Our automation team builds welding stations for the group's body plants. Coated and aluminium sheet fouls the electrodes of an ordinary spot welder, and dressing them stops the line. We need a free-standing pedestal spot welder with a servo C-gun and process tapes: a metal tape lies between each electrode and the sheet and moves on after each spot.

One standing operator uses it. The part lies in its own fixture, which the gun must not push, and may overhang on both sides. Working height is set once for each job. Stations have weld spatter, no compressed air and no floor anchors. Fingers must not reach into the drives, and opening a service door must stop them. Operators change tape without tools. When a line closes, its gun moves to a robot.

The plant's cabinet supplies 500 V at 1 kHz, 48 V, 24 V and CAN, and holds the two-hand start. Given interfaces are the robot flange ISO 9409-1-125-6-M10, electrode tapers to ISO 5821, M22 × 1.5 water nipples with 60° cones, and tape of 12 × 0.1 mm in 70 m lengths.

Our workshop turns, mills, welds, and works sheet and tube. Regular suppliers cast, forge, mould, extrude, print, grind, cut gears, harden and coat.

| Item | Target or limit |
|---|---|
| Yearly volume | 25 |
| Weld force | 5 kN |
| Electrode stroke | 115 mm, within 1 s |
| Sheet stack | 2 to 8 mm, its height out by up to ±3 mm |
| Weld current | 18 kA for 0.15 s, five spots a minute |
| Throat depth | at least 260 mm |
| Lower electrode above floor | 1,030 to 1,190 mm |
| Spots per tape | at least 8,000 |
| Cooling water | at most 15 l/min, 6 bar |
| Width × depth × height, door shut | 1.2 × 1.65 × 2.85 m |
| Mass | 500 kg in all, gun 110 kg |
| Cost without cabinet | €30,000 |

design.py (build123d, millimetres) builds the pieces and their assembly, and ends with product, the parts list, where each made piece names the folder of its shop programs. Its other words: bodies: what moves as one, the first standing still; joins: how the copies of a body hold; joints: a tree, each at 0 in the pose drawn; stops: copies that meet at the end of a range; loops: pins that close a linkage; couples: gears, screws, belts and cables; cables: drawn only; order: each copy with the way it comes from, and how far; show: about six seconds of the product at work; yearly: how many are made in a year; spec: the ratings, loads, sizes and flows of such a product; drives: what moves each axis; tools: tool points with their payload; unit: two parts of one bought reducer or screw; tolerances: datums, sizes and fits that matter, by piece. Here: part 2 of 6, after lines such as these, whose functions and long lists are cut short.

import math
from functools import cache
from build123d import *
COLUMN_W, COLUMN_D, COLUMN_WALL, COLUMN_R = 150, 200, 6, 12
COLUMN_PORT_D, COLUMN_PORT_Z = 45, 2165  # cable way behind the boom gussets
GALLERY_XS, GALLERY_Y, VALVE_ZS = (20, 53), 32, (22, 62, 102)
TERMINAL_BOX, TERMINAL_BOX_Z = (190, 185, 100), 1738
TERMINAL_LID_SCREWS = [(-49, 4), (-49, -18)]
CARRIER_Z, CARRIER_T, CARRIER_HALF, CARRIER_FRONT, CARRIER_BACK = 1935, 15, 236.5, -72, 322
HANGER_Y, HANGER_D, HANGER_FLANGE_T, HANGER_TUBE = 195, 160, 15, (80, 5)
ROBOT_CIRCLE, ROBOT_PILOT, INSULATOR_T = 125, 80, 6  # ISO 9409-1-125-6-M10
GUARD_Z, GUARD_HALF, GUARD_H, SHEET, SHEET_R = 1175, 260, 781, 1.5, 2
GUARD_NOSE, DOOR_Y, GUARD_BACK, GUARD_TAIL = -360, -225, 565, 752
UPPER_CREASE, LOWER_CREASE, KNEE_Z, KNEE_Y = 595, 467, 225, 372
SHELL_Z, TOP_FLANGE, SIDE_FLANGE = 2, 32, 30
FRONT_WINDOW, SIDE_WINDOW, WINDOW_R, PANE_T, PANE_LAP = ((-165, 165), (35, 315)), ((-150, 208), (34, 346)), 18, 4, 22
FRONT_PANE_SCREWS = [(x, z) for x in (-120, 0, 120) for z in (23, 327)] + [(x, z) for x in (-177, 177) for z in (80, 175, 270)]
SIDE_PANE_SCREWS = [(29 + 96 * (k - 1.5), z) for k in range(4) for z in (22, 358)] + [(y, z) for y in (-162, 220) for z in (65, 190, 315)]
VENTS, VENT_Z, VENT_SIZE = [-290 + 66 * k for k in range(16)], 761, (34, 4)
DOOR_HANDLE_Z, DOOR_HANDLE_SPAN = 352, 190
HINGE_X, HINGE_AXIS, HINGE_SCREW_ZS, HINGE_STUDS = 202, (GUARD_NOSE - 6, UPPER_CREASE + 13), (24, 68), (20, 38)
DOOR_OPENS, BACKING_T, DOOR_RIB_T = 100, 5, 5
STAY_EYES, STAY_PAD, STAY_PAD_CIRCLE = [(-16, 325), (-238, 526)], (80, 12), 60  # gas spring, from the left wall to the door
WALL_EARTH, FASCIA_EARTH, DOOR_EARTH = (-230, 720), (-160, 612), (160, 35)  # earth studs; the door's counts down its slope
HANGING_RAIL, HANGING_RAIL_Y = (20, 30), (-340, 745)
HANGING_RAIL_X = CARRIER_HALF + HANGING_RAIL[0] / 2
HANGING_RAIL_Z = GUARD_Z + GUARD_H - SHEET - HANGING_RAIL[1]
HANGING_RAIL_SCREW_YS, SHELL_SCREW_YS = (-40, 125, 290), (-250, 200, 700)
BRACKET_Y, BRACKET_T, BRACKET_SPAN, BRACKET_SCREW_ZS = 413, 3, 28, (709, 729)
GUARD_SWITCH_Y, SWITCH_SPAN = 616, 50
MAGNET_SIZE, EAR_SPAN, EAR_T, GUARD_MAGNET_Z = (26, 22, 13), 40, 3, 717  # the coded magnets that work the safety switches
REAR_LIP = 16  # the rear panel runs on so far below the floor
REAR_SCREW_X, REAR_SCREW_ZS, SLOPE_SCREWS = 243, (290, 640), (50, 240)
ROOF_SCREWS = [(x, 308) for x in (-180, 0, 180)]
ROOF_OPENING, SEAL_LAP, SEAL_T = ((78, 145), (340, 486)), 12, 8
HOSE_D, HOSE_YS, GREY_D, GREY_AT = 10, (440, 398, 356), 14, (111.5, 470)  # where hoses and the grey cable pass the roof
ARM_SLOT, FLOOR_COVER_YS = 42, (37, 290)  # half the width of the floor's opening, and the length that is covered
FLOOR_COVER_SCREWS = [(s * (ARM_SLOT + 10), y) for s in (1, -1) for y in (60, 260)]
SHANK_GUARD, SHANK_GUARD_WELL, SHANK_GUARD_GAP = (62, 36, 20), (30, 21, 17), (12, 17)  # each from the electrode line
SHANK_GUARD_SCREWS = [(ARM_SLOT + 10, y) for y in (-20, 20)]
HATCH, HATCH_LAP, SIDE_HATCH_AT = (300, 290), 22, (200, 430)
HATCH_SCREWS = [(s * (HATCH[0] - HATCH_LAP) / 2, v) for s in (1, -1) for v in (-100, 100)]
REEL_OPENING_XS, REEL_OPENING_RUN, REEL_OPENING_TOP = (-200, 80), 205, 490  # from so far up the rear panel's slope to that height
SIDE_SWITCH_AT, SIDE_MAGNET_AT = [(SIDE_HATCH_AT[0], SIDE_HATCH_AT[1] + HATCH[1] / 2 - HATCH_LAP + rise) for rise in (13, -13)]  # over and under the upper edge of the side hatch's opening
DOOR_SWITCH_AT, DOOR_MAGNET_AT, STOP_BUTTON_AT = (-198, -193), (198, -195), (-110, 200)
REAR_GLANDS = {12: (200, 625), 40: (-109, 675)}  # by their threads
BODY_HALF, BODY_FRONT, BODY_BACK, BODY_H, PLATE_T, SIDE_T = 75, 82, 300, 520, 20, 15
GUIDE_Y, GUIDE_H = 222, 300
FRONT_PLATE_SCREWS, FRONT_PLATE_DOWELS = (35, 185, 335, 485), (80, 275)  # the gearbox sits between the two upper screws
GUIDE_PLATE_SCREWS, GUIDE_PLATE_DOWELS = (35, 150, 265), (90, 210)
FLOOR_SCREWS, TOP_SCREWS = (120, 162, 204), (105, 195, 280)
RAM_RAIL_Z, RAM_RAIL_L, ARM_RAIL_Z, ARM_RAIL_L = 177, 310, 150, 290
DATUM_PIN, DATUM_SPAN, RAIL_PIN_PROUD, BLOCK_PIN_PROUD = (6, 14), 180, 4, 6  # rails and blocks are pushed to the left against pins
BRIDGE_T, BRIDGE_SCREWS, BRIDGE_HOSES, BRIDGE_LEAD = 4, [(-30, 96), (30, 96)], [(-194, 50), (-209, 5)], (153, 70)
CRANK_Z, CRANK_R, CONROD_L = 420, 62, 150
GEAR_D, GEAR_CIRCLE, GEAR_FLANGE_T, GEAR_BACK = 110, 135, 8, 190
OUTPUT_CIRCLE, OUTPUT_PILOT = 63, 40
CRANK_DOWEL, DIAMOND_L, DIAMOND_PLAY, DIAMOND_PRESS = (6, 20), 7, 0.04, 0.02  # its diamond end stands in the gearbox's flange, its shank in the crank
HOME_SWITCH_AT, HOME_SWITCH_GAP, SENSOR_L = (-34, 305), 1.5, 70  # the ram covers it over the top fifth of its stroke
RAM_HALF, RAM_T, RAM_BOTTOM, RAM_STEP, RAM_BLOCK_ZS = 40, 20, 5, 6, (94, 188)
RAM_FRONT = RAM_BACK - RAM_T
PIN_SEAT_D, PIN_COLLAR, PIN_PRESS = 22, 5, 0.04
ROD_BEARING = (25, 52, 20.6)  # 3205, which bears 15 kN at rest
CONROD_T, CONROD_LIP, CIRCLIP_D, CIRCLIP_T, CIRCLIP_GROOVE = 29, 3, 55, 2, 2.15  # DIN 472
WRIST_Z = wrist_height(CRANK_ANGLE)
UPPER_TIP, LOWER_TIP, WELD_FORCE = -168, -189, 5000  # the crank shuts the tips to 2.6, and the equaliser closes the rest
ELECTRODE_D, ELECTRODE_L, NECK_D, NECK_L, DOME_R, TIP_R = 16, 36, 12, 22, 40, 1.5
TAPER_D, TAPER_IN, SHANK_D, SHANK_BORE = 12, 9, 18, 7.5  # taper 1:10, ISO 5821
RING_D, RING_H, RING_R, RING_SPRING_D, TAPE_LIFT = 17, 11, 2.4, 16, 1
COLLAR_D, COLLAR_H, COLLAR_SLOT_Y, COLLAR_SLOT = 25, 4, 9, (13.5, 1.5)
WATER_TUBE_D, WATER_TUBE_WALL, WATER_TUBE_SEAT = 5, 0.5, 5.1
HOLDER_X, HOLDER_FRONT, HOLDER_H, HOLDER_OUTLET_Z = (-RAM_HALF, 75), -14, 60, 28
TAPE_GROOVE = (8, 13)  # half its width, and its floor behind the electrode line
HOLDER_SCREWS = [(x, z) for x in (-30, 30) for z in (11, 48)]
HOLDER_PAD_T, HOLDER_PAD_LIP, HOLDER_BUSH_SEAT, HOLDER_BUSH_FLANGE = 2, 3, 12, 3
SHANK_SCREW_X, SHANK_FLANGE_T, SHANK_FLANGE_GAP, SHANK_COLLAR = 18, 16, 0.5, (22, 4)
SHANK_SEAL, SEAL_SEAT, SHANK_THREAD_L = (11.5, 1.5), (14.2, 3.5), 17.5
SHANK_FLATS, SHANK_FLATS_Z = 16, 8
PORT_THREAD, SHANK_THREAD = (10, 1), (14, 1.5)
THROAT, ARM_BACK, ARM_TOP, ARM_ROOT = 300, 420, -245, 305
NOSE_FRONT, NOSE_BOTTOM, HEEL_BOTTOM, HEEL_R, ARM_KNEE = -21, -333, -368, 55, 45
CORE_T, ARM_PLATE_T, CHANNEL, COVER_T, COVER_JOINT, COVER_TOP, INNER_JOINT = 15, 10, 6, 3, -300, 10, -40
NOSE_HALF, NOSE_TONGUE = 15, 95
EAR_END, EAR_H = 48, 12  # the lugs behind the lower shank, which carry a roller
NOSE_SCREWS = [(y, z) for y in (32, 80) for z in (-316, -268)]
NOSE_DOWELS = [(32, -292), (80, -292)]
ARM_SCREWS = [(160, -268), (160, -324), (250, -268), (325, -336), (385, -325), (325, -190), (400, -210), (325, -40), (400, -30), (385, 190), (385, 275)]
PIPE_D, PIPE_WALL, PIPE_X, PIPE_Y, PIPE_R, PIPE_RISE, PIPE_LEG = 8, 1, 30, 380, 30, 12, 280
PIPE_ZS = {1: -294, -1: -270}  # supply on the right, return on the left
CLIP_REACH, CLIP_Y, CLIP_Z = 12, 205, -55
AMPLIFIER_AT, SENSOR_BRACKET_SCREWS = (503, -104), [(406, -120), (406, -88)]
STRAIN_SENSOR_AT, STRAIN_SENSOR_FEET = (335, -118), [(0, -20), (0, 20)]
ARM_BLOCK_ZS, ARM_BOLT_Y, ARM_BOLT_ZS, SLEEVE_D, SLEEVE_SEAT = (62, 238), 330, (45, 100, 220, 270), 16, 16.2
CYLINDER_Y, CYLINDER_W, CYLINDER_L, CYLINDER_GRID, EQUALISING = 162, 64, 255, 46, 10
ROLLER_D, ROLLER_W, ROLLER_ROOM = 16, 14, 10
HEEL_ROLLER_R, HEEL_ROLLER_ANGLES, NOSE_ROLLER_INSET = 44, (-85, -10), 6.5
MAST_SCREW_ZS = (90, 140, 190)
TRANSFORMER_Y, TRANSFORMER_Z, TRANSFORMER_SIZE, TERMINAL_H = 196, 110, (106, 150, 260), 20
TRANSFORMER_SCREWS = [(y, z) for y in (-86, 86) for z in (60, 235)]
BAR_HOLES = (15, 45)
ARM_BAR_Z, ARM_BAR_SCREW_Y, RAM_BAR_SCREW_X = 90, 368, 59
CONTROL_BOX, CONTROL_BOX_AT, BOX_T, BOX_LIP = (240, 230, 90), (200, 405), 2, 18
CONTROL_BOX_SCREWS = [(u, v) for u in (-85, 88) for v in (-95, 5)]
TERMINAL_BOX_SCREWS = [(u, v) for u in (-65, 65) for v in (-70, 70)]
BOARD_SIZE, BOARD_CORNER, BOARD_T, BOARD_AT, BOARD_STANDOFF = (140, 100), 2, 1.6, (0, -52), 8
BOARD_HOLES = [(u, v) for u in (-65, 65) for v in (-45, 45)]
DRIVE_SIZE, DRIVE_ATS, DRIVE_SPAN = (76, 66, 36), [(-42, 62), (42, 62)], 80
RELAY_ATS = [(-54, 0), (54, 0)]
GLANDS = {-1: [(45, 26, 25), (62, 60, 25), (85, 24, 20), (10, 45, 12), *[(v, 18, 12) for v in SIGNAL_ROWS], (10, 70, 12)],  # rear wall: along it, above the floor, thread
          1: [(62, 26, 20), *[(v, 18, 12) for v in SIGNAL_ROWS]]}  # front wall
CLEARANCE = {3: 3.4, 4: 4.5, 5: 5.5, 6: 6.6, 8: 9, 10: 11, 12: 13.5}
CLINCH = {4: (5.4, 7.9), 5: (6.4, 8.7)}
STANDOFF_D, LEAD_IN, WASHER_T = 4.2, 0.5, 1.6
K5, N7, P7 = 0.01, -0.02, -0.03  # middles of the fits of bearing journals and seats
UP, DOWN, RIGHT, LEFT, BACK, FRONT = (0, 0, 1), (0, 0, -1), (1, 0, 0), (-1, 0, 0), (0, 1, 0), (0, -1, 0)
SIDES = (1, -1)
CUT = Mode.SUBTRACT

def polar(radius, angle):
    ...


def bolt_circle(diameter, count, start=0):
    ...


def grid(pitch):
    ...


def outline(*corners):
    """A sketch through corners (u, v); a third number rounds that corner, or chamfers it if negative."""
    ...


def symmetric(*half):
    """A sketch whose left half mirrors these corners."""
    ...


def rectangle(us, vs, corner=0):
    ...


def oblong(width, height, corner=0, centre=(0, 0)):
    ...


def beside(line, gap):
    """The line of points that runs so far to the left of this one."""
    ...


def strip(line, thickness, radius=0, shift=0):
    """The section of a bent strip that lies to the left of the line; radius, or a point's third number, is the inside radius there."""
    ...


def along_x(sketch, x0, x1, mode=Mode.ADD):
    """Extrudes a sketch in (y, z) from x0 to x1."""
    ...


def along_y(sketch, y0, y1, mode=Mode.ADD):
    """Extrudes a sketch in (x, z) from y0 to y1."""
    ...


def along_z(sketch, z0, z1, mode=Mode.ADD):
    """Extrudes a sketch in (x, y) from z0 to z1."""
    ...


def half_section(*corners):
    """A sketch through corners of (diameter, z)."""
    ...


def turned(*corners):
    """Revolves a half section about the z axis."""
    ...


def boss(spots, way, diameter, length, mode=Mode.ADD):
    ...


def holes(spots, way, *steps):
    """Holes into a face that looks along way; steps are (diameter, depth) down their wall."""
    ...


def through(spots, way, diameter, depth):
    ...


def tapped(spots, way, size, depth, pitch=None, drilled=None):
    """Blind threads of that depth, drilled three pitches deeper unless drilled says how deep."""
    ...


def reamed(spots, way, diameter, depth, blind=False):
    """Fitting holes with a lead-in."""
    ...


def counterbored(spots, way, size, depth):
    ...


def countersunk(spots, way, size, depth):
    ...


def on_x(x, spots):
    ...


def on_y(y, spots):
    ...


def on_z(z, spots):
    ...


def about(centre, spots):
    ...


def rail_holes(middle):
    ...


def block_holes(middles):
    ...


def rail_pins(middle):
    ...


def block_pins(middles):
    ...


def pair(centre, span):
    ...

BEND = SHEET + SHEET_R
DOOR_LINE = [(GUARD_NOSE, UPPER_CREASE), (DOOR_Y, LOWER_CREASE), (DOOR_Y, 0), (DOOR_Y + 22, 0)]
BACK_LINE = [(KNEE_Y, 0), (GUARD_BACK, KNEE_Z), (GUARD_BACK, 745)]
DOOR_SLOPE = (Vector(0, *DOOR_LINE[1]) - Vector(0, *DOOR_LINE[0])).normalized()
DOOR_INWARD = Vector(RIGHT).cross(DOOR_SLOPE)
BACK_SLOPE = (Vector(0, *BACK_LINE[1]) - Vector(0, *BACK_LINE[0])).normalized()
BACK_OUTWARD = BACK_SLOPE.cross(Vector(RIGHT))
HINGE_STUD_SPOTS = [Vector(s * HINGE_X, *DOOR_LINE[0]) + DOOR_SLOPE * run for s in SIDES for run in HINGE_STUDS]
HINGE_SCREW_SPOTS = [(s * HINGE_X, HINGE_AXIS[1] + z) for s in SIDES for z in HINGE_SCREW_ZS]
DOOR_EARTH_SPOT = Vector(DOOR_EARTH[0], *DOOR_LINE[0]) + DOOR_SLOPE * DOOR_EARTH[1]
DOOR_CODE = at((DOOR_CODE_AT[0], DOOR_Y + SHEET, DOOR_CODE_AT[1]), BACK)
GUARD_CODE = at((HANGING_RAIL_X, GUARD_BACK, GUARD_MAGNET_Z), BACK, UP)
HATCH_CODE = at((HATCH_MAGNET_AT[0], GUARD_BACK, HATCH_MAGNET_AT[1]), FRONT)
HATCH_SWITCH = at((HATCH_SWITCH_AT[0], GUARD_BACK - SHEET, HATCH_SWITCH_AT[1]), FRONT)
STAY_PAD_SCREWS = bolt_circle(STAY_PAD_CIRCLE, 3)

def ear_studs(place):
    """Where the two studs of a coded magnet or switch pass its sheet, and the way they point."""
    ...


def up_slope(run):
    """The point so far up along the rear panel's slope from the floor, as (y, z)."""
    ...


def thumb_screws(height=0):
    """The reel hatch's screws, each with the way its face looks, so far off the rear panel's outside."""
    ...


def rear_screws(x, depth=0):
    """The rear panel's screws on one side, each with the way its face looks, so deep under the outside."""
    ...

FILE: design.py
def side_flange(start, end, width):
    """A flange that folds toward -x from the edge start to end of a wall whose outside is x = 0."""
    a, b = Vector(0, *start), Vector(0, *end)
    run = (b - a).normalized()
    section = Plane(origin=a, x_dir=run.cross(Vector(RIGHT)), z_dir=run) * strip([(-1, 0), (BEND, 0), (BEND, width)], SHEET, SHEET_R)
    extrude(section, (b - a).length, dir=run)


def make_guard_side(hand):
    front = beside([(GUARD_NOSE, GUARD_H - BEND), *DOOR_LINE[:2], (DOOR_Y, SHELL_Z + BEND)], SHEET)
    low, knee, high = beside(BACK_LINE, SHEET + BEND)
    heel = (low[0] + (SHELL_Z + BEND - low[1]) * BACK_SLOPE.Y / BACK_SLOPE.Z, SHELL_Z + BEND)
    inset = (BACK_SLOPE.Y * 4, BACK_SLOPE.Z * 4)
    with BuildPart() as part:
        along_x(outline(*front, heel, knee, (*high, 3), (GUARD_TAIL, high[1], 5), (GUARD_TAIL, GUARD_H - BEND)), -SHEET, 0)
        side_flange((GUARD_TAIL, GUARD_H - BEND), front[0], TOP_FLANGE)
        side_flange((DOOR_Y + 5, heel[1]), (heel[0] - 4, heel[1]), SIDE_FLANGE)
        side_flange((heel[0] + inset[0], heel[1] + inset[1]), (knee[0] - inset[0], knee[1] - inset[1]), SIDE_FLANGE)
        side_flange((knee[0], knee[1] + 4), (knee[0], 685), SIDE_FLANGE)
        with BuildSketch(Plane.YZ):
            with Locations(*[(y, VENT_Z) for y in VENTS]):
                SlotOverall(*VENT_SIZE)
        extrude(amount=-SHEET, mode=CUT)
        through([(0, BRACKET_Y, z) for z in BRACKET_SCREW_ZS], RIGHT, CLEARANCE[5], SHEET)
        through([(HANGING_RAIL_X - GUARD_HALF, y, GUARD_H) for y in SHELL_SCREW_YS], UP, CLEARANCE[5], SHEET)
        for spot, way in rear_screws(REAR_SCREW_X - GUARD_HALF, SHEET):
            through([spot], way, CLINCH[5][0], SHEET)
        if hand == "right":
            along_x(rectangle(*SIDE_WINDOW, WINDOW_R), -SHEET, 0, CUT)
            through(on_x(0, SIDE_PANE_SCREWS), RIGHT, CLEARANCE[4], SHEET)
        else:
            along_x(oblong(HATCH[0] - 2 * HATCH_LAP, HATCH[1] - 2 * HATCH_LAP, 10, SIDE_HATCH_AT), -SHEET, 0, CUT)
            through(on_x(0, about(SIDE_HATCH_AT, HATCH_SCREWS)), RIGHT, CLINCH[5][0], SHEET)
            through(on_x(0, about(STAY_EYES[0], STAY_PAD_SCREWS)), RIGHT, CLEARANCE[5], SHEET)
            through(on_x(0, [STOP_BUTTON_AT]), RIGHT, 22.5, SHEET)
            through(on_x(0, pair(SIDE_SWITCH_AT, EAR_SPAN)), RIGHT, 4, SHEET)
            through(on_x(0, [WALL_EARTH]), RIGHT, 6, SHEET)
            mirror(about=Plane.YZ, mode=Mode.REPLACE)
    return part.part


def make_right_guard_side():
    return make_guard_side("right")


def make_left_guard_side():
    return make_guard_side("left")


def make_fascia():
    """The guard's upper front and the front of its roof, notched for the hinges."""
    inner, low = GUARD_HALF - TOP_FLANGE, UPPER_CREASE + 2
    with BuildPart() as part:
        along_x(strip([(CARRIER_FRONT - 4, GUARD_H), (GUARD_NOSE, GUARD_H), (GUARD_NOSE, low)], SHEET, SHEET_R), -inner, inner)
        for s in SIDES:
            wing = [(GUARD_HALF, low), (GUARD_HALF, GUARD_H, BEND), (inner + 2, GUARD_H), (inner + 2, GUARD_H - 7, 1), (inner, GUARD_H - 7, 1), (inner, GUARD_H - 5), (inner - 1, GUARD_H - 5), (inner - 1, low)]
            along_y(outline(*[(s * c[0], *c[1:]) for c in wing]), GUARD_NOSE, GUARD_NOSE + SHEET)
            along_y(oblong(16, 36, 2, (s * HINGE_X, low)), GUARD_NOSE, GUARD_NOSE + SHEET, CUT)
        through(on_y(GUARD_NOSE, HINGE_SCREW_SPOTS), FRONT, CLEARANCE[5], SHEET)
        through(on_y(GUARD_NOSE, [FASCIA_EARTH]), FRONT, 6, SHEET)
    return part.part


def make_hinge_backing():
    """Welded into the corner of fascia and wall; it takes the hinge's screws and the gas spring's thrust."""
    half = (HINGE_SCREW_ZS[1] - HINGE_SCREW_ZS[0]) / 2
    with BuildPart() as part:
        along_z(rectangle((-22, GUARD_HALF - SHEET - HINGE_X), (-half - 12, half + 12), 3), 0, BACKING_T)
        through([(0, s * half, BACKING_T) for s in SIDES], UP, 5, BACKING_T)
    return part.part


def make_guard_floor():
    """Spot-welded on the sides' flanges; its slot slides round the electrode and the arm."""
    half, front, back = GUARD_HALF - 6, DOOR_Y + 5, KNEE_Y - 10
    with BuildPart() as part:
        along_z(symmetric((half, front, 3), (half, back, 3), (ARM_SLOT, back, 10), (ARM_SLOT, -30, 12)), 0, SHEET)
        through(on_z(SHEET, FLOOR_COVER_SCREWS + [(s * x, s * y) for s in SIDES for x, y in SHANK_GUARD_SCREWS]), UP, CLINCH[4][0], SHEET)
        with BuildSketch():
            with Locations(*pair(DOOR_SWITCH_AT, SWITCH_SPAN), *pair(DOOR_MAGNET_AT, SWITCH_SPAN)):
                SlotCenterToCenter(4, CLEARANCE[4], rotation=90)  # switch and magnet are set to the door
        extrude(amount=SHEET, mode=CUT)
    return part.part


def make_floor_cover():
    """Shuts the floor's slot between electrode and arm."""
    with BuildPart() as part:
        along_z(rectangle((-ARM_SLOT - 20, ARM_SLOT + 20), FLOOR_COVER_YS, 5), 0, SHEET)
        through(on_z(SHEET, FLOOR_COVER_SCREWS), UP, CLEARANCE[4], SHEET)
    return part.part


def make_shank_guard():
    """Two of these hang under the floor and leave the shank 3 mm, so that no finger reaches the holder; the shank's flange dips into their well."""
    (reach, half, height), (well_x, well_y, depth), (gap_x, gap_y) = SHANK_GUARD, SHANK_GUARD_WELL, SHANK_GUARD_GAP
    with BuildPart() as part:
        along_z(outline((0, -half), (reach, -half, 8), (reach, half, 8), (0, half), (0, gap_y), (gap_x, gap_y, 6), (gap_x, -gap_y, 6), (0, -gap_y)), 0, height)
        along_z(rectangle((-well_x, well_x), (-well_y, well_y), 6), height - depth, height, CUT)
        through(on_z(height, SHANK_GUARD_SCREWS), UP, CLEARANCE[4], height)
    return part.part


def make_hatch():
    """The control box is reached through it, and a switch watches it; its y axis points down."""
    with BuildPart() as part:
        along_z(oblong(*HATCH, 10), 0, SHEET)
        through(on_z(SHEET, HATCH_SCREWS), UP, CLEARANCE[5], SHEET)
        through(on_z(SHEET, pair((0, SIDE_HATCH_AT[1] - SIDE_MAGNET_AT[1]), EAR_SPAN)), UP, 4, SHEET)
    return part.part


def make_reel_hatch():
    """Follows the rear panel's knee, so that both lower reels lie open; it comes off without a tool, and a switch watches it."""
    line = [up_slope(REEL_OPENING_RUN - HATCH_LAP), BACK_LINE[1], (GUARD_BACK, REEL_OPENING_TOP + HATCH_LAP)]
    with BuildPart() as part:
        along_x(strip(line, SHEET, BEND, -SHEET), REEL_OPENING_XS[0] - HATCH_LAP, REEL_OPENING_XS[1] + HATCH_LAP)
        for spot, way in thumb_screws(SHEET):
            through([spot], way, CLEARANCE[5] + 0.5, SHEET)
        through(*ear_studs(HATCH_CODE), 4, SHEET)
    return part.part


def make_door():
    with BuildPart() as part:
        along_x(strip(DOOR_LINE, SHEET, SHEET_R), -GUARD_HALF, GUARD_HALF)
        along_y(rectangle(*FRONT_WINDOW, WINDOW_R), DOOR_Y, DOOR_Y + SHEET, CUT)
        through(on_y(DOOR_Y, FRONT_PANE_SCREWS), FRONT, CLEARANCE[4], SHEET)
        through(on_y(DOOR_Y, pair((0, DOOR_HANDLE_Z), DOOR_HANDLE_SPAN)), FRONT, CLEARANCE[6], SHEET)
        through(HINGE_STUD_SPOTS, tuple(-DOOR_INWARD), 4, SHEET)
        through([DOOR_EARTH_SPOT], tuple(-DOOR_INWARD), 6, SHEET)
        through(*ear_studs(DOOR_CODE), 4, SHEET)
    return part.part


def make_door_rib():
    """Stiffens the door across its crease; the left one takes the gas spring."""
    top, crease, (face, _) = beside(DOOR_LINE[:3], SHEET)
    start = Vector(0, *top) + DOOR_SLOPE * 20
    lip, (y, z) = start + DOOR_INWARD * 12, STAY_EYES[1]
    with BuildPart() as part:
        along_z(outline((start.Y, start.Z), (*crease, BEND), (face, 70), (face + 15, 70, 5), (face + 30, 480, 40), (y + 6, z + 22, 20), (lip.Y, lip.Z, 3)), 0, DOOR_RIB_T)
        through([(y, z, DOOR_RIB_T)], UP, 5, DOOR_RIB_T)
    return part.part


def make_stay_pad():
    """Spreads the gas spring's thrust over the wall."""
    diameter, thickness = STAY_PAD
    with BuildPart() as part:
        boss([(0, 0, 0)], UP, diameter, thickness)
        through(on_z(thickness, [(0, 0), *STAY_PAD_SCREWS]), UP, 5, thickness)
    return part.part


def make_rear_panel():
    half, (left, right) = GUARD_HALF - 3, REEL_OPENING_XS
    slope = Plane(origin=(0, *BACK_LINE[0]), x_dir=LEFT, z_dir=BACK_OUTWARD)
    with BuildPart() as part:
        along_x(strip([up_slope(-REAR_LIP), *BACK_LINE[1:]], SHEET, SHEET_R), -half, half)
        extrude(slope * oblong(2 * ARM_SLOT, 210, 8), -SHEET, mode=CUT)
        extrude(slope * rectangle((-right, -left), (REEL_OPENING_RUN, REEL_OPENING_RUN + 120), 10), -10, mode=CUT)
        along_y(rectangle(REEL_OPENING_XS, (KNEE_Z - 30, REEL_OPENING_TOP), 10), GUARD_BACK - 10, GUARD_BACK, CUT)
        for spot, way in thumb_screws():
            through([spot], way, CLINCH[5][0], SHEET)
        for place in (GUARD_CODE, HATCH_SWITCH):
            through(*ear_studs(place), 4, SHEET)
        for thread, spot in REAR_GLANDS.items():
            through(on_y(GUARD_BACK, [spot]), BACK, thread + 0.3, SHEET)
        for s in SIDES:
            for spot, way in rear_screws(s * REAR_SCREW_X):
                through([spot], way, CLEARANCE[5] + 0.5, SHEET)
    return part.part


def make_roof():
    """Closes the top behind the carrier and lets hoses and cables in."""
    half = GUARD_HALF - TOP_FLANGE - 1
    with BuildPart() as part:
        along_x(strip([(GUARD_BACK + 2, -38), (GUARD_BACK + 2, SHEET), (CARRIER_BACK - 28, SHEET)], SHEET, SHEET_R), -half, half)
        along_z(rectangle(*ROOF_OPENING, 10), 0, SHEET, CUT)
        through(on_z(SHEET, ROOF_SCREWS), UP, CLEARANCE[5], SHEET)
    return part.part


def make_cable_seal():
    """Glued over the roof's opening; six hoses and the grey cable are drawn through it."""
    with BuildPart() as part:
        along_z(rectangle(*[(low - SEAL_LAP, high + SEAL_LAP) for low, high in ROOF_OPENING], 10), 0, SEAL_T)
        through([(COLUMN_W / 2 + x, y, SEAL_T) for x in GALLERY_XS for y in HOSE_YS], UP, HOSE_D, SEAL_T)
        through(on_z(SEAL_T, [GREY_AT]), UP, GREY_D, SEAL_T)
    return part.part


def make_pane(opening, screws):
    (u0, u1), (v0, v1) = opening
    with BuildPart() as part:
        along_z(rectangle((u0 - PANE_LAP, u1 + PANE_LAP), (v0 - PANE_LAP, v1 + PANE_LAP), 10), 0, PANE_T)
        through(on_z(PANE_T, screws), UP, CLEARANCE[5], PANE_T)  # wide, so that the pane can grow
    return part.part


def make_front_pane():
    return make_pane(FRONT_WINDOW, FRONT_PANE_SCREWS)


def make_side_pane():
    return make_pane(SIDE_WINDOW, SIDE_PANE_SCREWS)


def make_hanging_rail(side):
    """The guard slides onto two of these; their bright faces show through its slots."""
    width, height = HANGING_RAIL
    with BuildPart() as part:
        along_y(rectangle((-width / 2, width / 2), (0, height)), *HANGING_RAIL_Y)
        countersunk([(side * width / 2, y, CARRIER_Z + CARRIER_T / 2 - HANGING_RAIL_Z) for y in HANGING_RAIL_SCREW_YS], (side, 0, 0), 6, width)
        tapped([(0, y, height) for y in SHELL_SCREW_YS], UP, 5, 12)
        tapped([(0, BRACKET_Y + s * BRACKET_SPAN / 2, 0) for s in SIDES], DOWN, 5, 12)
        if side > 0:
            tapped([(0, GUARD_SWITCH_Y + s * SWITCH_SPAN / 2, 0) for s in SIDES], DOWN, 4, 12)
    return part.part


def make_right_hanging_rail():
    return make_hanging_rail(1)


def make_left_hanging_rail():
    return make_hanging_rail(-1)


def make_shell_bracket():
    """Hangs under a rail and takes the two screws that lock the guard."""
    wall, top = GUARD_HALF - SHEET - HANGING_RAIL_X, HANGING_RAIL_Z - GUARD_Z
    with BuildPart() as part:
        along_y(strip([(wall, -52), (wall, 0), (-14, 0)], BRACKET_T, BRACKET_T), -25, 25)
        through([(0, s * BRACKET_SPAN / 2, 0) for s in SIDES], UP, CLEARANCE[5], BRACKET_T)
        through([(wall, 0, z - top) for z in BRACKET_SCREW_ZS], RIGHT, CLINCH[5][0], BRACKET_T)
    return part.part


# ================================================================ boxes
def lid_screws(size):
    return [(s * (size[0] / 2 - 11), v * (size[1] / 2 - 70)) for s in SIDES for v in SIDES]


def make_tray(size, screws, studs, standoffs=(), glands=None, port=None):
    """Floor and two lipped walls; its back is z = 0."""
    half, top = size[0] / 2, size[2] - BOX_T
    with BuildPart() as part:
        along_y(strip([(BOX_LIP - half, top), (-half, top), (-half, 0), (half, 0), (half, top), (half - BOX_LIP, top)], BOX_T, BOX_T), 2 * BOX_T - size[1] / 2, size[1] / 2 - 2 * BOX_T)
        through(on_z(BOX_T, screws), UP, CLEARANCE[6], BOX_T)
        through(on_z(BOX_T, studs), UP, 4, BOX_T)
        through(on_z(top, lid_screws(size)), UP, CLINCH[4][0], BOX_T)
        if standoffs:
            through(on_z(BOX_T, standoffs), UP, STANDOFF_D, BOX_T)
        if port:
            through([(0, 0, BOX_T)], UP, port, BOX_T)
        for side, row in (glands or {}).items():
            for v, w, thread in row:
                through([(side * half, v, w)], (side, 0, 0), thread + 0.3, BOX_T)
    return part.part


def make_lid(size, screws=()):
    half, top = size[1] / 2, size[2]
    with BuildPart() as part:
        along_x(strip([(half, 0.5), (half, top), (-half, top), (-half, 0.5)], BOX_T, BOX_T), -size[0] / 2, size[0] / 2)
        through(on_z(top, [*lid_screws(size), *screws]), UP, CLEARANCE[4], BOX_T)
    return part.part


def unit_studs(centres):
    return [(u, v + s * DRIVE_SPAN / 2) for u, v in centres for s in SIDES]


def make_control_tray():
    return make_tray(CONTROL_BOX, CONTROL_BOX_SCREWS, unit_studs(DRIVE_ATS), about(BOARD_AT, BOARD_HOLES), GLANDS)


def make_control_lid():
    return make_lid(CONTROL_BOX)


def make_terminal_tray():
    return make_tray(TERMINAL_BOX, TERMINAL_BOX_SCREWS, unit_studs(RELAY_ATS), port=COLUMN_PORT_D + 11)


def make_terminal_lid():
    return make_lid(TERMINAL_BOX, TERMINAL_LID_SCREWS)


def make_gun_board():
    with BuildPart() as part:
        along_z(oblong(*BOARD_SIZE, BOARD_CORNER), 0, BOARD_T)
        through(on_z(BOARD_T, BOARD_HOLES), UP, 3.2, BOARD_T)
    return part.part


# ================================================================ gun body
SIDE_SCREWS = ([(BODY_FRONT + PLATE_T / 2, z) for z in FRONT_PLATE_SCREWS] + [(GUIDE_Y + PLATE_T / 2, z) for z in GUIDE_PLATE_SCREWS]
               + [(y, PLATE_T / 2) for y in FLOOR_SCREWS] + [(y, BODY_H - PLATE_T / 2) for y in TOP_SCREWS])
SIDE_DOWELS = [(BODY_FRONT + PLATE_T / 2, z) for z in FRONT_PLATE_DOWELS] + [(GUIDE_Y + PLATE_T / 2, z) for z in GUIDE_PLATE_DOWELS]
TRANSFORMER_SCREW_SPOTS = about((TRANSFORMER_Y, TRANSFORMER_Z), TRANSFORMER_SCREWS)
CONTROL_BOX_SCREW_SPOTS = [(CONTROL_BOX_AT[0] - u, CONTROL_BOX_AT[1] + v) for u, v in CONTROL_BOX_SCREWS]


def edge_holes(screws, dowels=()):
    """Threads and dowel holes for the side plates, in both edges of a cross plate that lies on z = 0."""
    for s in SIDES:
        tapped([(s * BODY_HALF, v, PLATE_T / 2) for v in screws], (s, 0, 0), 8, 22)
        if dowels:
            reamed([(s * BODY_HALF, v, PLATE_T / 2) for v in dowels], (s, 0, 0), 6, 12, blind=True)


def make_front_plate():
    """Carries the gearbox and the ram's rail."""
    with BuildPart() as part:
        along_z(rectangle((-BODY_HALF, BODY_HALF), (0, BODY_H - PLATE_T)), 0, PLATE_T)
        reamed([(0, CRANK_Z, PLATE_T)], UP, GEAR_D, PLATE_T)
        through(on_z(PLATE_T, about((0, CRANK_Z), bolt_circle(GEAR_CIRCLE, 8, 22.5))), UP, 5, PLATE_T)
        through(on_z(PLATE_T, rail_holes(RAM_RAIL_Z)), UP, 6, PLATE_T)
        reamed(on_z(PLATE_T, rail_pins(RAM_RAIL_Z)), UP, DATUM_PIN[0], DATUM_PIN[1] - RAIL_PIN_PROUD, blind=True)
        through(on_z(PLATE_T, [HOME_SWITCH_AT]), UP, 8.5, PLATE_T)
        edge_holes(FRONT_PLATE_SCREWS, FRONT_PLATE_DOWELS)
    return part.part


def make_guide_plate():
    """Carries the arm's rail."""
    with BuildPart() as part:
        along_z(rectangle((-BODY_HALF, BODY_HALF), (0, GUIDE_H)), 0, PLATE_T)
        through(on_z(PLATE_T, rail_holes(ARM_RAIL_Z)), UP, 6, PLATE_T)
        reamed(on_z(0, rail_pins(ARM_RAIL_Z)), DOWN, DATUM_PIN[0], DATUM_PIN[1] - RAIL_PIN_PROUD, blind=True)
        edge_holes(GUIDE_PLATE_SCREWS, GUIDE_PLATE_DOWELS)
    return part.part


def make_floor_plate():
    """The equaliser's cylinder stands on it."""
    with BuildPart() as part:
        along_z(rectangle((-BODY_HALF, BODY_HALF), (BODY_FRONT + PLATE_T - CYLINDER_Y, GUIDE_Y - CYLINDER_Y)), 0, PLATE_T)
        reamed([(0, 0, PLATE_T)], UP, 25, PLATE_T)
        through(on_z(PLATE_T, grid(CYLINDER_GRID)), UP, CLEARANCE[8], PLATE_T)
        edge_holes([y - CYLINDER_Y for y in FLOOR_SCREWS])
    return part.part


def make_top_plate():
    """The gun's robot flange, ISO 9409-1-125-6-M10."""
    with BuildPart() as part:
        along_z(rectangle((-BODY_HALF, BODY_HALF), (BODY_FRONT - HANGER_Y, BODY_BACK - HANGER_Y)), 0, PLATE_T)
        reamed([(0, 0, PLATE_T)], UP, ROBOT_PILOT, PLATE_T)
        through(on_z(PLATE_T, bolt_circle(ROBOT_CIRCLE, 6, 30)), UP, 10, PLATE_T)
        through(on_z(PLATE_T, about((0, -HANGER_Y), BRIDGE_SCREWS)), UP, 6, PLATE_T)
        edge_holes([y - HANGER_Y for y in TOP_SCREWS])
    return part.part


def make_cable_bridge():
    """Its glands hold the still ends of the two hoses and the lead that follow the ram."""
    with BuildPart() as part:
        along_z(outline((-226, -13, 12), (-190, -13, 12), (-164, 58, 20), (167, 58, 8), (167, 82, 8), (70, 82, 10), (50, 110, 10), (-50, 110, 10), (-75, 78, 10), (-226, 78, 25)), 0, BRIDGE_T)
        through(on_z(BRIDGE_T, BRIDGE_SCREWS), UP, CLEARANCE[6], BRIDGE_T)
        through(on_z(BRIDGE_T, BRIDGE_HOSES), UP, 20.3, BRIDGE_T)
        through(on_z(BRIDGE_T, [BRIDGE_LEAD]), UP, 12.3, BRIDGE_T)
    return part.part


def make_side_plate(side, threads, size):
    """Its inner face is x = 0; threads: where it carries the transformer or the control box."""
    outside, way = side * SIDE_T, (side, 0, 0)
    with BuildPart() as part:
        along_x(outline((BODY_FRONT, 0), (255, 0, 15), (BODY_BACK, 130, 30), (BODY_BACK, BODY_H), (BODY_FRONT, BODY_H)), 0, outside)
        along_x(rectangle((128, 200), (42, 280), 16), 0, outside, CUT)
        along_x(rectangle((132, 262), (360, 478), 16), 0, outside, CUT)
        counterbored(on_x(outside, SIDE_SCREWS), way, 8, SIDE_T)
        reamed(on_x(outside, SIDE_DOWELS), way, 6, SIDE_T)
        through(on_x(outside, threads), way, size, SIDE_T)
    return part.part


def make_right_side_plate():
    return make_side_plate(1, TRANSFORMER_SCREW_SPOTS, 10)


def make_left_side_plate():
    return make_side_plate(-1, CONTROL_BOX_SCREW_SPOTS, 6)


# ================================================================ main drive
OUTPUT_SCREWS = bolt_circle(OUTPUT_CIRCLE, 8)[1:]  # the first place takes the dowel
SHANK_SCREWS = [(s * SHANK_SCREW_X, 0) for s in SIDES]


def make_crank():
    """Lies on the gearbox's output flange and points along +x."""
    hub, eye = 43, 24
    flank = math.degrees(math.acos((hub - eye) / CRANK_R))
    (hx, hy), (ex, ey) = polar(hub, flank), polar(eye, flank)
    with BuildPart() as part:
        with BuildSketch():
            with BuildLine():
                ThreePointArc((hx, hy), (-hub, 0), (hx, -hy))
                Line((hx, -hy), (CRANK_R + ex, -ey))
                ThreePointArc((CRANK_R + ex, -ey), (CRANK_R + eye, 0), (CRANK_R + ex, ey))
                Line((CRANK_R + ex, ey), (hx, hy))
            make_face()
        extrude(amount=RAM_T)
        reamed([(0, 0, RAM_T)], UP, OUTPUT_PILOT, RAM_T)
        reamed([(CRANK_R, 0, RAM_T)], UP, PIN_SEAT_D, RAM_T)
        reamed([(OUTPUT_CIRCLE / 2, 0, 0)], DOWN, CRANK_DOWEL[0], CRANK_DOWEL[1] - DIAMOND_L, blind=True)
        counterbored(on_z(RAM_T, OUTPUT_SCREWS), UP, 6, RAM_T)
    return part.part


def make_rod_pin():
    """Pressed into crank or ram up to its collar; the journal is k5."""
    journal, end = ROD_BEARING[0] + K5, PIN_COLLAR + ROD_BEARING[2] - 0.2
    with BuildPart() as part:
        turned((0, 1 - RAM_T), (PIN_SEAT_D + PIN_PRESS, 1 - RAM_T, -1), (PIN_SEAT_D + PIN_PRESS, 0), (31, 0), (31, PIN_COLLAR), (journal, PIN_COLLAR), (journal, end, -0.5), (0, end))
        tapped([(0, 0, end)], UP, 6, 15)
    return part.part


def make_connecting_rod():
    """Each eye holds a bearing between a lip and a circlip."""
    seat, width = ROD_BEARING[1] + N7, ROD_BEARING[2]
    groove = CONROD_T - CONROD_LIP - width
    with BuildPart() as part:
        with BuildSketch():
            with Locations((0, 0), (CONROD_L, 0)):
                Circle(34)
            with Locations((CONROD_L / 2, 0)):
                Rectangle(CONROD_L, 30)
        extrude(amount=CONROD_T)
        fillet([e for e in part.edges().filter_by(Axis.Z) if abs(abs(e.center().Y) - 15) < 0.1], 25)
        holes([(0, 0, CONROD_T), (CONROD_L, 0, CONROD_T)], UP, (seat + 2 * LEAD_IN, 0), (seat, LEAD_IN), (seat, groove - CIRCLIP_GROOVE), (CIRCLIP_D, groove - CIRCLIP_GROOVE), (CIRCLIP_D, groove),
              (seat, groove), (seat, groove + width), (46, groove + width), (46, CONROD_T))
    return part.part


def make_ram():
    """Its back, z = 0, lies on two rail blocks; the holder's pad bears against the step in its face."""
    step = RAM_BOTTOM + HOLDER_H + HOLDER_PAD_LIP
    with BuildPart() as part:
        along_z(symmetric((RAM_HALF, RAM_BOTTOM), (RAM_HALF, 222, 15), (20, WRIST_Z + 24, 10)), 0, RAM_T)
        along_z(rectangle((-RAM_HALF, RAM_HALF), (RAM_BOTTOM, step)), RAM_T - RAM_STEP, RAM_T, CUT)
        reamed([(0, WRIST_Z, RAM_T)], UP, PIN_SEAT_D, RAM_T)
        counterbored(on_z(RAM_T, block_holes(RAM_BLOCK_ZS)), UP, 6, RAM_T)
        reamed(on_z(0, block_pins(RAM_BLOCK_ZS)), DOWN, DATUM_PIN[0], DATUM_PIN[1] - BLOCK_PIN_PROUD, blind=True)
        through(on_z(RAM_T - RAM_STEP, about((0, RAM_BOTTOM), HOLDER_SCREWS)), UP, 8, RAM_T - RAM_STEP)
        tapped([(RAM_HALF, v, RAM_T / 2) for v in MAST_SCREW_ZS], RIGHT, 6, 16)
    return part.part


# ================================================================ electrodes
HOLDER_BACK = RAM_FRONT + RAM_STEP - HOLDER_PAD_T
SHANK_START = ELECTRODE_L - TAPER_IN  # from the electrode's tip to the end of the shank inside it
UPPER_SHANK_L = RAM_BOTTOM - UPPER_TIP - SHANK_START
LOWER_SHANK_L = LOWER_TIP - SHANK_START - ARM_TOP
UPPER_TUBE = (UPPER_TIP + SHANK_START - 3, RAM_BOTTOM + 43)
LOWER_TUBE = (PIPE_ZS[1] + 9, LOWER_TIP - SHANK_START + 3)


def tube_seat(depth, end):
    """The wall of a water tube's seat: the tube stops on a shoulder so deep, and its bore goes on to the end."""
    bore = WATER_TUBE_D - 2 * WATER_TUBE_WALL
    return (WATER_TUBE_SEAT, depth), (bore, depth + (WATER_TUBE_SEAT - bore) / 2 / math.tan(math.radians(59))), (bore, end)


def make_holder():
    """Water comes in at the top, goes down the inner tube and leaves to the left; the tape passes in the groove at its back."""
    with BuildPart() as part:
        along_z(rectangle(HOLDER_X, (HOLDER_FRONT, HOLDER_BACK)), 0, HOLDER_H)
        along_z(rectangle((-TAPE_GROOVE[0], TAPE_GROOVE[0]), (TAPE_GROOVE[1], HOLDER_BACK)), 0, HOLDER_H, CUT)
        holes([(0, 0, 0)], DOWN, (15, 0), (14, LEAD_IN), (14, 12), (13.5, 12), (13.5, 34), (WATER_TUBE_SEAT, 36.52), *tube_seat(UPPER_TUBE[1] - RAM_BOTTOM, HOLDER_H))
        tapped([(0, 0, HOLDER_H)], UP, PORT_THREAD[0], 9, PORT_THREAD[1], drilled=12)
        tapped([(HOLDER_X[0], 0, HOLDER_OUTLET_Z)], LEFT, PORT_THREAD[0], 10, PORT_THREAD[1], drilled=-HOLDER_X[0] - 2)
        tapped(on_z(0, SHANK_SCREWS), DOWN, 6, 14)
        through(on_y(HOLDER_FRONT, HOLDER_SCREWS), FRONT, HOLDER_BUSH_SEAT, HOLDER_BACK - HOLDER_FRONT)
        tapped([(RAM_BAR_SCREW_X, HOLDER_FRONT, z) for z in BAR_HOLES], FRONT, 8, 24)
    return part.part


def make_holder_pad():
    """Insulates the holder from the ram; its lip passes the weld force to the ram's step."""
    with BuildPart() as part:
        along_z(rectangle((-RAM_HALF, RAM_HALF), (0, HOLDER_H + HOLDER_PAD_LIP)), 0, RAM_STEP)
        along_z(rectangle((-RAM_HALF, RAM_HALF), (0, HOLDER_H)), HOLDER_PAD_T, RAM_STEP, CUT)
        through(on_z(HOLDER_PAD_T, HOLDER_SCREWS), UP, 8.5, HOLDER_PAD_T)
    return part.part


def make_holder_bush():
    """Keeps a screw of the holder off the copper."""
    outside = HOLDER_BUSH_SEAT - 0.2
    with BuildPart() as part:
        turned((8.5, -20), (outside, -20, -0.5), (outside, 0), (18, 0), (18, HOLDER_BUSH_FLANGE, -0.5), (8.5, HOLDER_BUSH_FLANGE))
    return part.part

def shank_taper(length):
    """The half section's corners from the shank's body to the end of its taper."""
    wedged = TAPER_D + PIN_PRESS
    return [(SHANK_D, length - TAPER_IN - 2, -1), (wedged + 0.2, length - TAPER_IN - 2), (wedged - TAPER_IN / 10, length, -0.3), (SHANK_BORE, length)]


def make_upper_shank():
    """Its collar bears on the holder, and an O-ring seals its spigot."""
    with BuildPart() as part:
        turned((SHANK_BORE, -10), (13.95, -10, -0.7), (13.95, -7), (11.6, -7), (11.6, -5), (13.95, -5), (13.95, 0), (SHANK_COLLAR[0], 0), SHANK_COLLAR, (SHANK_D, SHANK_COLLAR[1]), *shank_taper(UPPER_SHANK_L))
    return part.part


def make_lower_shank():
    """Screwed into the arm's nose by its flats; an O-ring lies in the thread's relief."""
    thread = SHANK_THREAD[0]
    with BuildPart() as part:
        turned((SHANK_BORE, -SHANK_THREAD_L), (thread, -SHANK_THREAD_L, -1), (thread, -3), (11.8, -3), (11.8, 0), (SHANK_D, 0), *shank_taper(LOWER_SHANK_L))
        for s in SIDES:
            along_z(rectangle((s * SHANK_FLATS / 2, s * SHANK_D), (-SHANK_D, SHANK_D)), SHANK_FLATS_Z, LOWER_SHANK_L, CUT)
    return part.part


def make_shank_flange():
    """Draws the upper shank's collar onto the holder with two screws at 4 N m, and itself stays clear of the holder."""
    pocket = SHANK_COLLAR[1] - SHANK_FLANGE_GAP
    with BuildPart() as part:
        along_z(oblong(50, 27, 6), 0, SHANK_FLANGE_T)
        holes([(0, 0, SHANK_FLANGE_T)], UP, (SHANK_COLLAR[0] + 0.5, 0), (SHANK_COLLAR[0] + 0.5, pocket), (SHANK_D + 0.5, pocket), (SHANK_D + 0.5, SHANK_FLANGE_T))
        through(on_z(SHANK_FLANGE_T, SHANK_SCREWS), UP, CLEARANCE[6], SHANK_FLANGE_T)
    return part.part


def make_electrode():
    """The crown of its domed face is z = 0; its taper is ISO 5821."""
    seat = ELECTRODE_L - TAPER_IN - 1
    corners = [(0, 0), (NECK_D - 0.03, 0), (NECK_D - 0.03, NECK_L - COLLAR_H), (NECK_D + 0.05, NECK_L - COLLAR_H + 0.3), (NECK_D + 0.05, NECK_L), (ELECTRODE_D, NECK_L), (ELECTRODE_D, ELECTRODE_L, -0.3),
               (TAPER_D, ELECTRODE_L), (TAPER_D - (ELECTRODE_L - seat) / 10, seat), (8, seat), (8, 12), (0, 9.6)]
    with BuildPart() as part:
        with BuildSketch(Plane.XZ) as section:
            add(half_section(*corners))
            with Locations((0, DOME_R)):
                Circle(DOME_R, mode=Mode.INTERSECT)
            fillet(section.vertices().sort_by(Axis.Y)[1], TIP_R)
        revolve(axis=Axis.Z)
    return part.part


def make_tape_collar():
    """Pressed against the electrode's shoulder; both runs of the tape pass its slots."""
    with BuildPart() as part:
        turned((NECK_D, 0, -0.3), (COLLAR_D, 0, -0.3), (COLLAR_D, COLLAR_H, -0.3), (NECK_D, COLLAR_H, -0.3))
        with BuildSketch():
            with Locations(*[(0, s * COLLAR_SLOT_Y) for s in SIDES]):
                SlotOverall(*COLLAR_SLOT)
        extrude(amount=COLLAR_H, mode=CUT)
    return part.part


def make_ring_spring():
    """A length of FKM tube of 90 Shore A between collar and ring; the tape's pull shortens it by 0.5."""
    with BuildPart() as part:
        with BuildSketch():
            Circle(RING_SPRING_D / 2)
            Circle(NECK_D / 2, mode=CUT)
        extrude(amount=NECK_L - COLLAR_H - RING_H + TAPE_LIFT)
    return part.part


def make_lifting_ring():
    """Stands proud of the tip and lifts the tape off it, until the work pushes it back. The neck guides it over 8 mm, and the tape slides on hard chrome."""
    with BuildPart() as part:
        turned((NECK_D + 0.1, 0), (RING_D, 0, RING_R), (RING_D, RING_H, -0.3), (NECK_D + 0.1, RING_H, -0.3))
    return part.part


def make_water_tube(ends):
    with BuildPart() as part:
        with BuildSketch():
            Circle(WATER_TUBE_D / 2)
            Circle(WATER_TUBE_D / 2 - WATER_TUBE_WALL, mode=CUT)
        extrude(amount=ends[1] - ends[0])
    return part.part


def make_upper_water_tube():
    return make_water_tube(UPPER_TUBE)


def make_lower_water_tube():
    return make_water_tube(LOWER_TUBE)


# ================================================================ C-arm
OUTER_EDGE = [(NOSE_FRONT, ARM_TOP), (NOSE_FRONT, NOSE_BOTTOM), (ARM_BACK, HEEL_BOTTOM), (ARM_BACK, ARM_ROOT)]
INNER_EDGE = [(THROAT - ARM_KNEE, ARM_TOP, 20), (THROAT, ARM_TOP + ARM_KNEE, 20)]
CORE_EDGE = beside(OUTER_EDGE, CHANNEL)
NOSE_R, NOSE_TOP_R, CORE_TOP, CORE_TOP_R, CORE_HEEL = 16, 5, 287, 30, 44.5
UNDERSIDE = Vector(0, HEEL_BOTTOM - NOSE_BOTTOM, NOSE_FRONT - ARM_BACK).normalized()
EDGE_X = CORE_T / 2 + ARM_PLATE_T / 2
ARM_BAR_SCREWS = [(ARM_BAR_SCREW_Y, ARM_BAR_Z + z) for z in BAR_HOLES]
ARM_BOLTS = [(ARM_BOLT_Y, z) for z in ARM_BOLT_ZS]


def under(y, edge=OUTER_EDGE):
    """The point of the arm's sloping underside at y."""
    (y0, z0), (y1, z1) = edge[1:3]
    return y, z0 + (z1 - z0) * (y - y0) / (y1 - y0)


def rounding(edge, k, radius):
    """The circle that rounds corner k of an edge that turns left there."""
    return (*beside(edge, radius)[k], radius)


# The lower tape turns on rollers at the core's top, in the knee, behind the shank, in the nose and twice in the heel
TAPE_IN = (THROAT + CHANNEL / 2, ARM_TOP - CHANNEL / 2)
TOP_ROLLER, KNEE_ROLLER = (TAPE_IN[0] + ROLLER_D / 2, CORE_TOP + 1), (TAPE_IN[0] - ROLLER_D / 2, TAPE_IN[1] + ROLLER_D / 2)
EAR_ROLLER, NOSE_ROLLER = (NOSE_HALF + ROLLER_D / 2, KNEE_ROLLER[1]), rounding(CORE_EDGE, 1, NOSE_ROLLER_INSET)[:2]
HEEL_ROLLERS = about(rounding(OUTER_EDGE, 2, HEEL_R)[:2], [polar(HEEL_ROLLER_R, angle) for angle in HEEL_ROLLER_ANGLES])
PLATE_ROLLERS = [TOP_ROLLER, KNEE_ROLLER, EAR_ROLLER, *HEEL_ROLLERS]
INNER_COVER_SCREWS = [((EAR_END + 22, ARM_TOP), UP), ((225, ARM_TOP), UP), ((THROAT, -60), FRONT)]
ROOT_COVER_SCREWS = [((THROAT, INNER_JOINT / 2), FRONT)]
OUTER_COVER_SCREWS = [(under(120), tuple(UNDERSIDE)), (under(290), tuple(UNDERSIDE)), ((ARM_BACK, -250), BACK), ((ARM_BACK, -10), BACK)]
NOSE_COVER_Z = -312


def pipe_path(side):
    """Start, corner and end of a cooling pipe, as (y, z)."""
    z = PIPE_ZS[side]
    return (3, z + 3 * PIPE_RISE / PIPE_Y), (PIPE_Y, z + PIPE_RISE), (PIPE_Y, z + PIPE_RISE + PIPE_LEG)


def clip_places(side):
    """Where the two clips hold a pipe, and the way to each one's screw."""
    (y0, z0), (y1, z1), _ = pipe_path(side)
    run = Vector(0, y1 - y0, z1 - z0).normalized()
    return [(Vector(0, CLIP_Y, z0 + (z1 - z0) * (CLIP_Y - y0) / (y1 - y0)), run.cross(Vector(RIGHT))), (Vector(0, PIPE_Y, CLIP_Z), Vector(FRONT))]


def make_arm_plate(side):
    """Overhangs the core on both edges, which makes the tape's two channels; its inner face is x = 0."""
    outside, way = side * ARM_PLATE_T, (side, 0, 0)
    with BuildPart() as part:
        ear = [(EAR_END + 6, ARM_TOP, 8), (EAR_END - 6, ARM_TOP + EAR_H, 8), (NOSE_HALF, ARM_TOP + EAR_H, 5)]
        along_x(outline(under(NOSE_HALF), (*OUTER_EDGE[2], HEEL_R), (*OUTER_EDGE[3], 20), (THROAT, ARM_ROOT, 5), *reversed(INNER_EDGE), *ear), 0, outside)
        reamed(on_x(outside, NOSE_DOWELS), way, 8, ARM_PLATE_T)
        reamed(on_x(outside, PLATE_ROLLERS), way, 5, ARM_PLATE_T)
        through(on_x(outside, ARM_BOLTS), way, SLEEVE_SEAT, ARM_PLATE_T)
        through([p + to_screw * CLIP_REACH + Vector(outside, 0, 0) for p, to_screw in clip_places(side)], way, 4, ARM_PLATE_T)
        for (y, z), edge in INNER_COVER_SCREWS + OUTER_COVER_SCREWS + ROOT_COVER_SCREWS:
            tapped([(outside / 2, y, z)], edge, 3, 9)
        if side > 0:
            countersunk(on_x(outside, NOSE_SCREWS + ARM_SCREWS), way, 6, ARM_PLATE_T)
            through(on_x(outside, ARM_BAR_SCREWS), way, CLEARANCE[8], ARM_PLATE_T)
            through(on_x(outside, SENSOR_BRACKET_SCREWS), way, 4, ARM_PLATE_T)
        else:
            through(on_x(outside, NOSE_SCREWS + ARM_SCREWS + about(STRAIN_SENSOR_AT, STRAIN_SENSOR_FEET)), way, 6, ARM_PLATE_T)
    return part.part


def make_right_arm_plate():
    return make_arm_plate(1)


def make_left_arm_plate():
    return make_arm_plate(-1)


def make_arm_core():
    """The tape runs in along its inner edge and out along its outer one."""
    inner = THROAT + CHANNEL
    with BuildPart() as part:
        along_x(outline((NOSE_TONGUE, ARM_TOP - CHANNEL), under(NOSE_TONGUE, CORE_EDGE), (*CORE_EDGE[2], -CORE_HEEL), (CORE_EDGE[3][0], CORE_TOP, CORE_TOP_R),
                        (inner, CORE_TOP), (inner, ARM_TOP - CHANNEL, ROLLER_D / 2 + CHANNEL / 2)), -CORE_T / 2, CORE_T / 2)
        boss(on_x(-CORE_T / 2, [TOP_ROLLER, *HEEL_ROLLERS]), RIGHT, 2 * ROLLER_ROOM, CORE_T, CUT)
        through(on_x(CORE_T / 2, ARM_SCREWS), RIGHT, CLEARANCE[6], CORE_T)
        through(on_x(CORE_T / 2, ARM_BOLTS), RIGHT, SLEEVE_SEAT, CORE_T)
        through(on_x(CORE_T / 2, ARM_BAR_SCREWS), RIGHT, 8, CORE_T)
    return part.part


def nose_outline(back):
    """The nose's side as far back as that, with its top on z = 0."""
    corners = [(-NOSE_HALF, ARM_TOP, NOSE_TOP_R), (*CORE_EDGE[1], NOSE_R - CHANNEL), under(back, CORE_EDGE), (back, ARM_TOP)]
    return outline(*[(y, z - ARM_TOP, *radius) for y, z, *radius in corners])
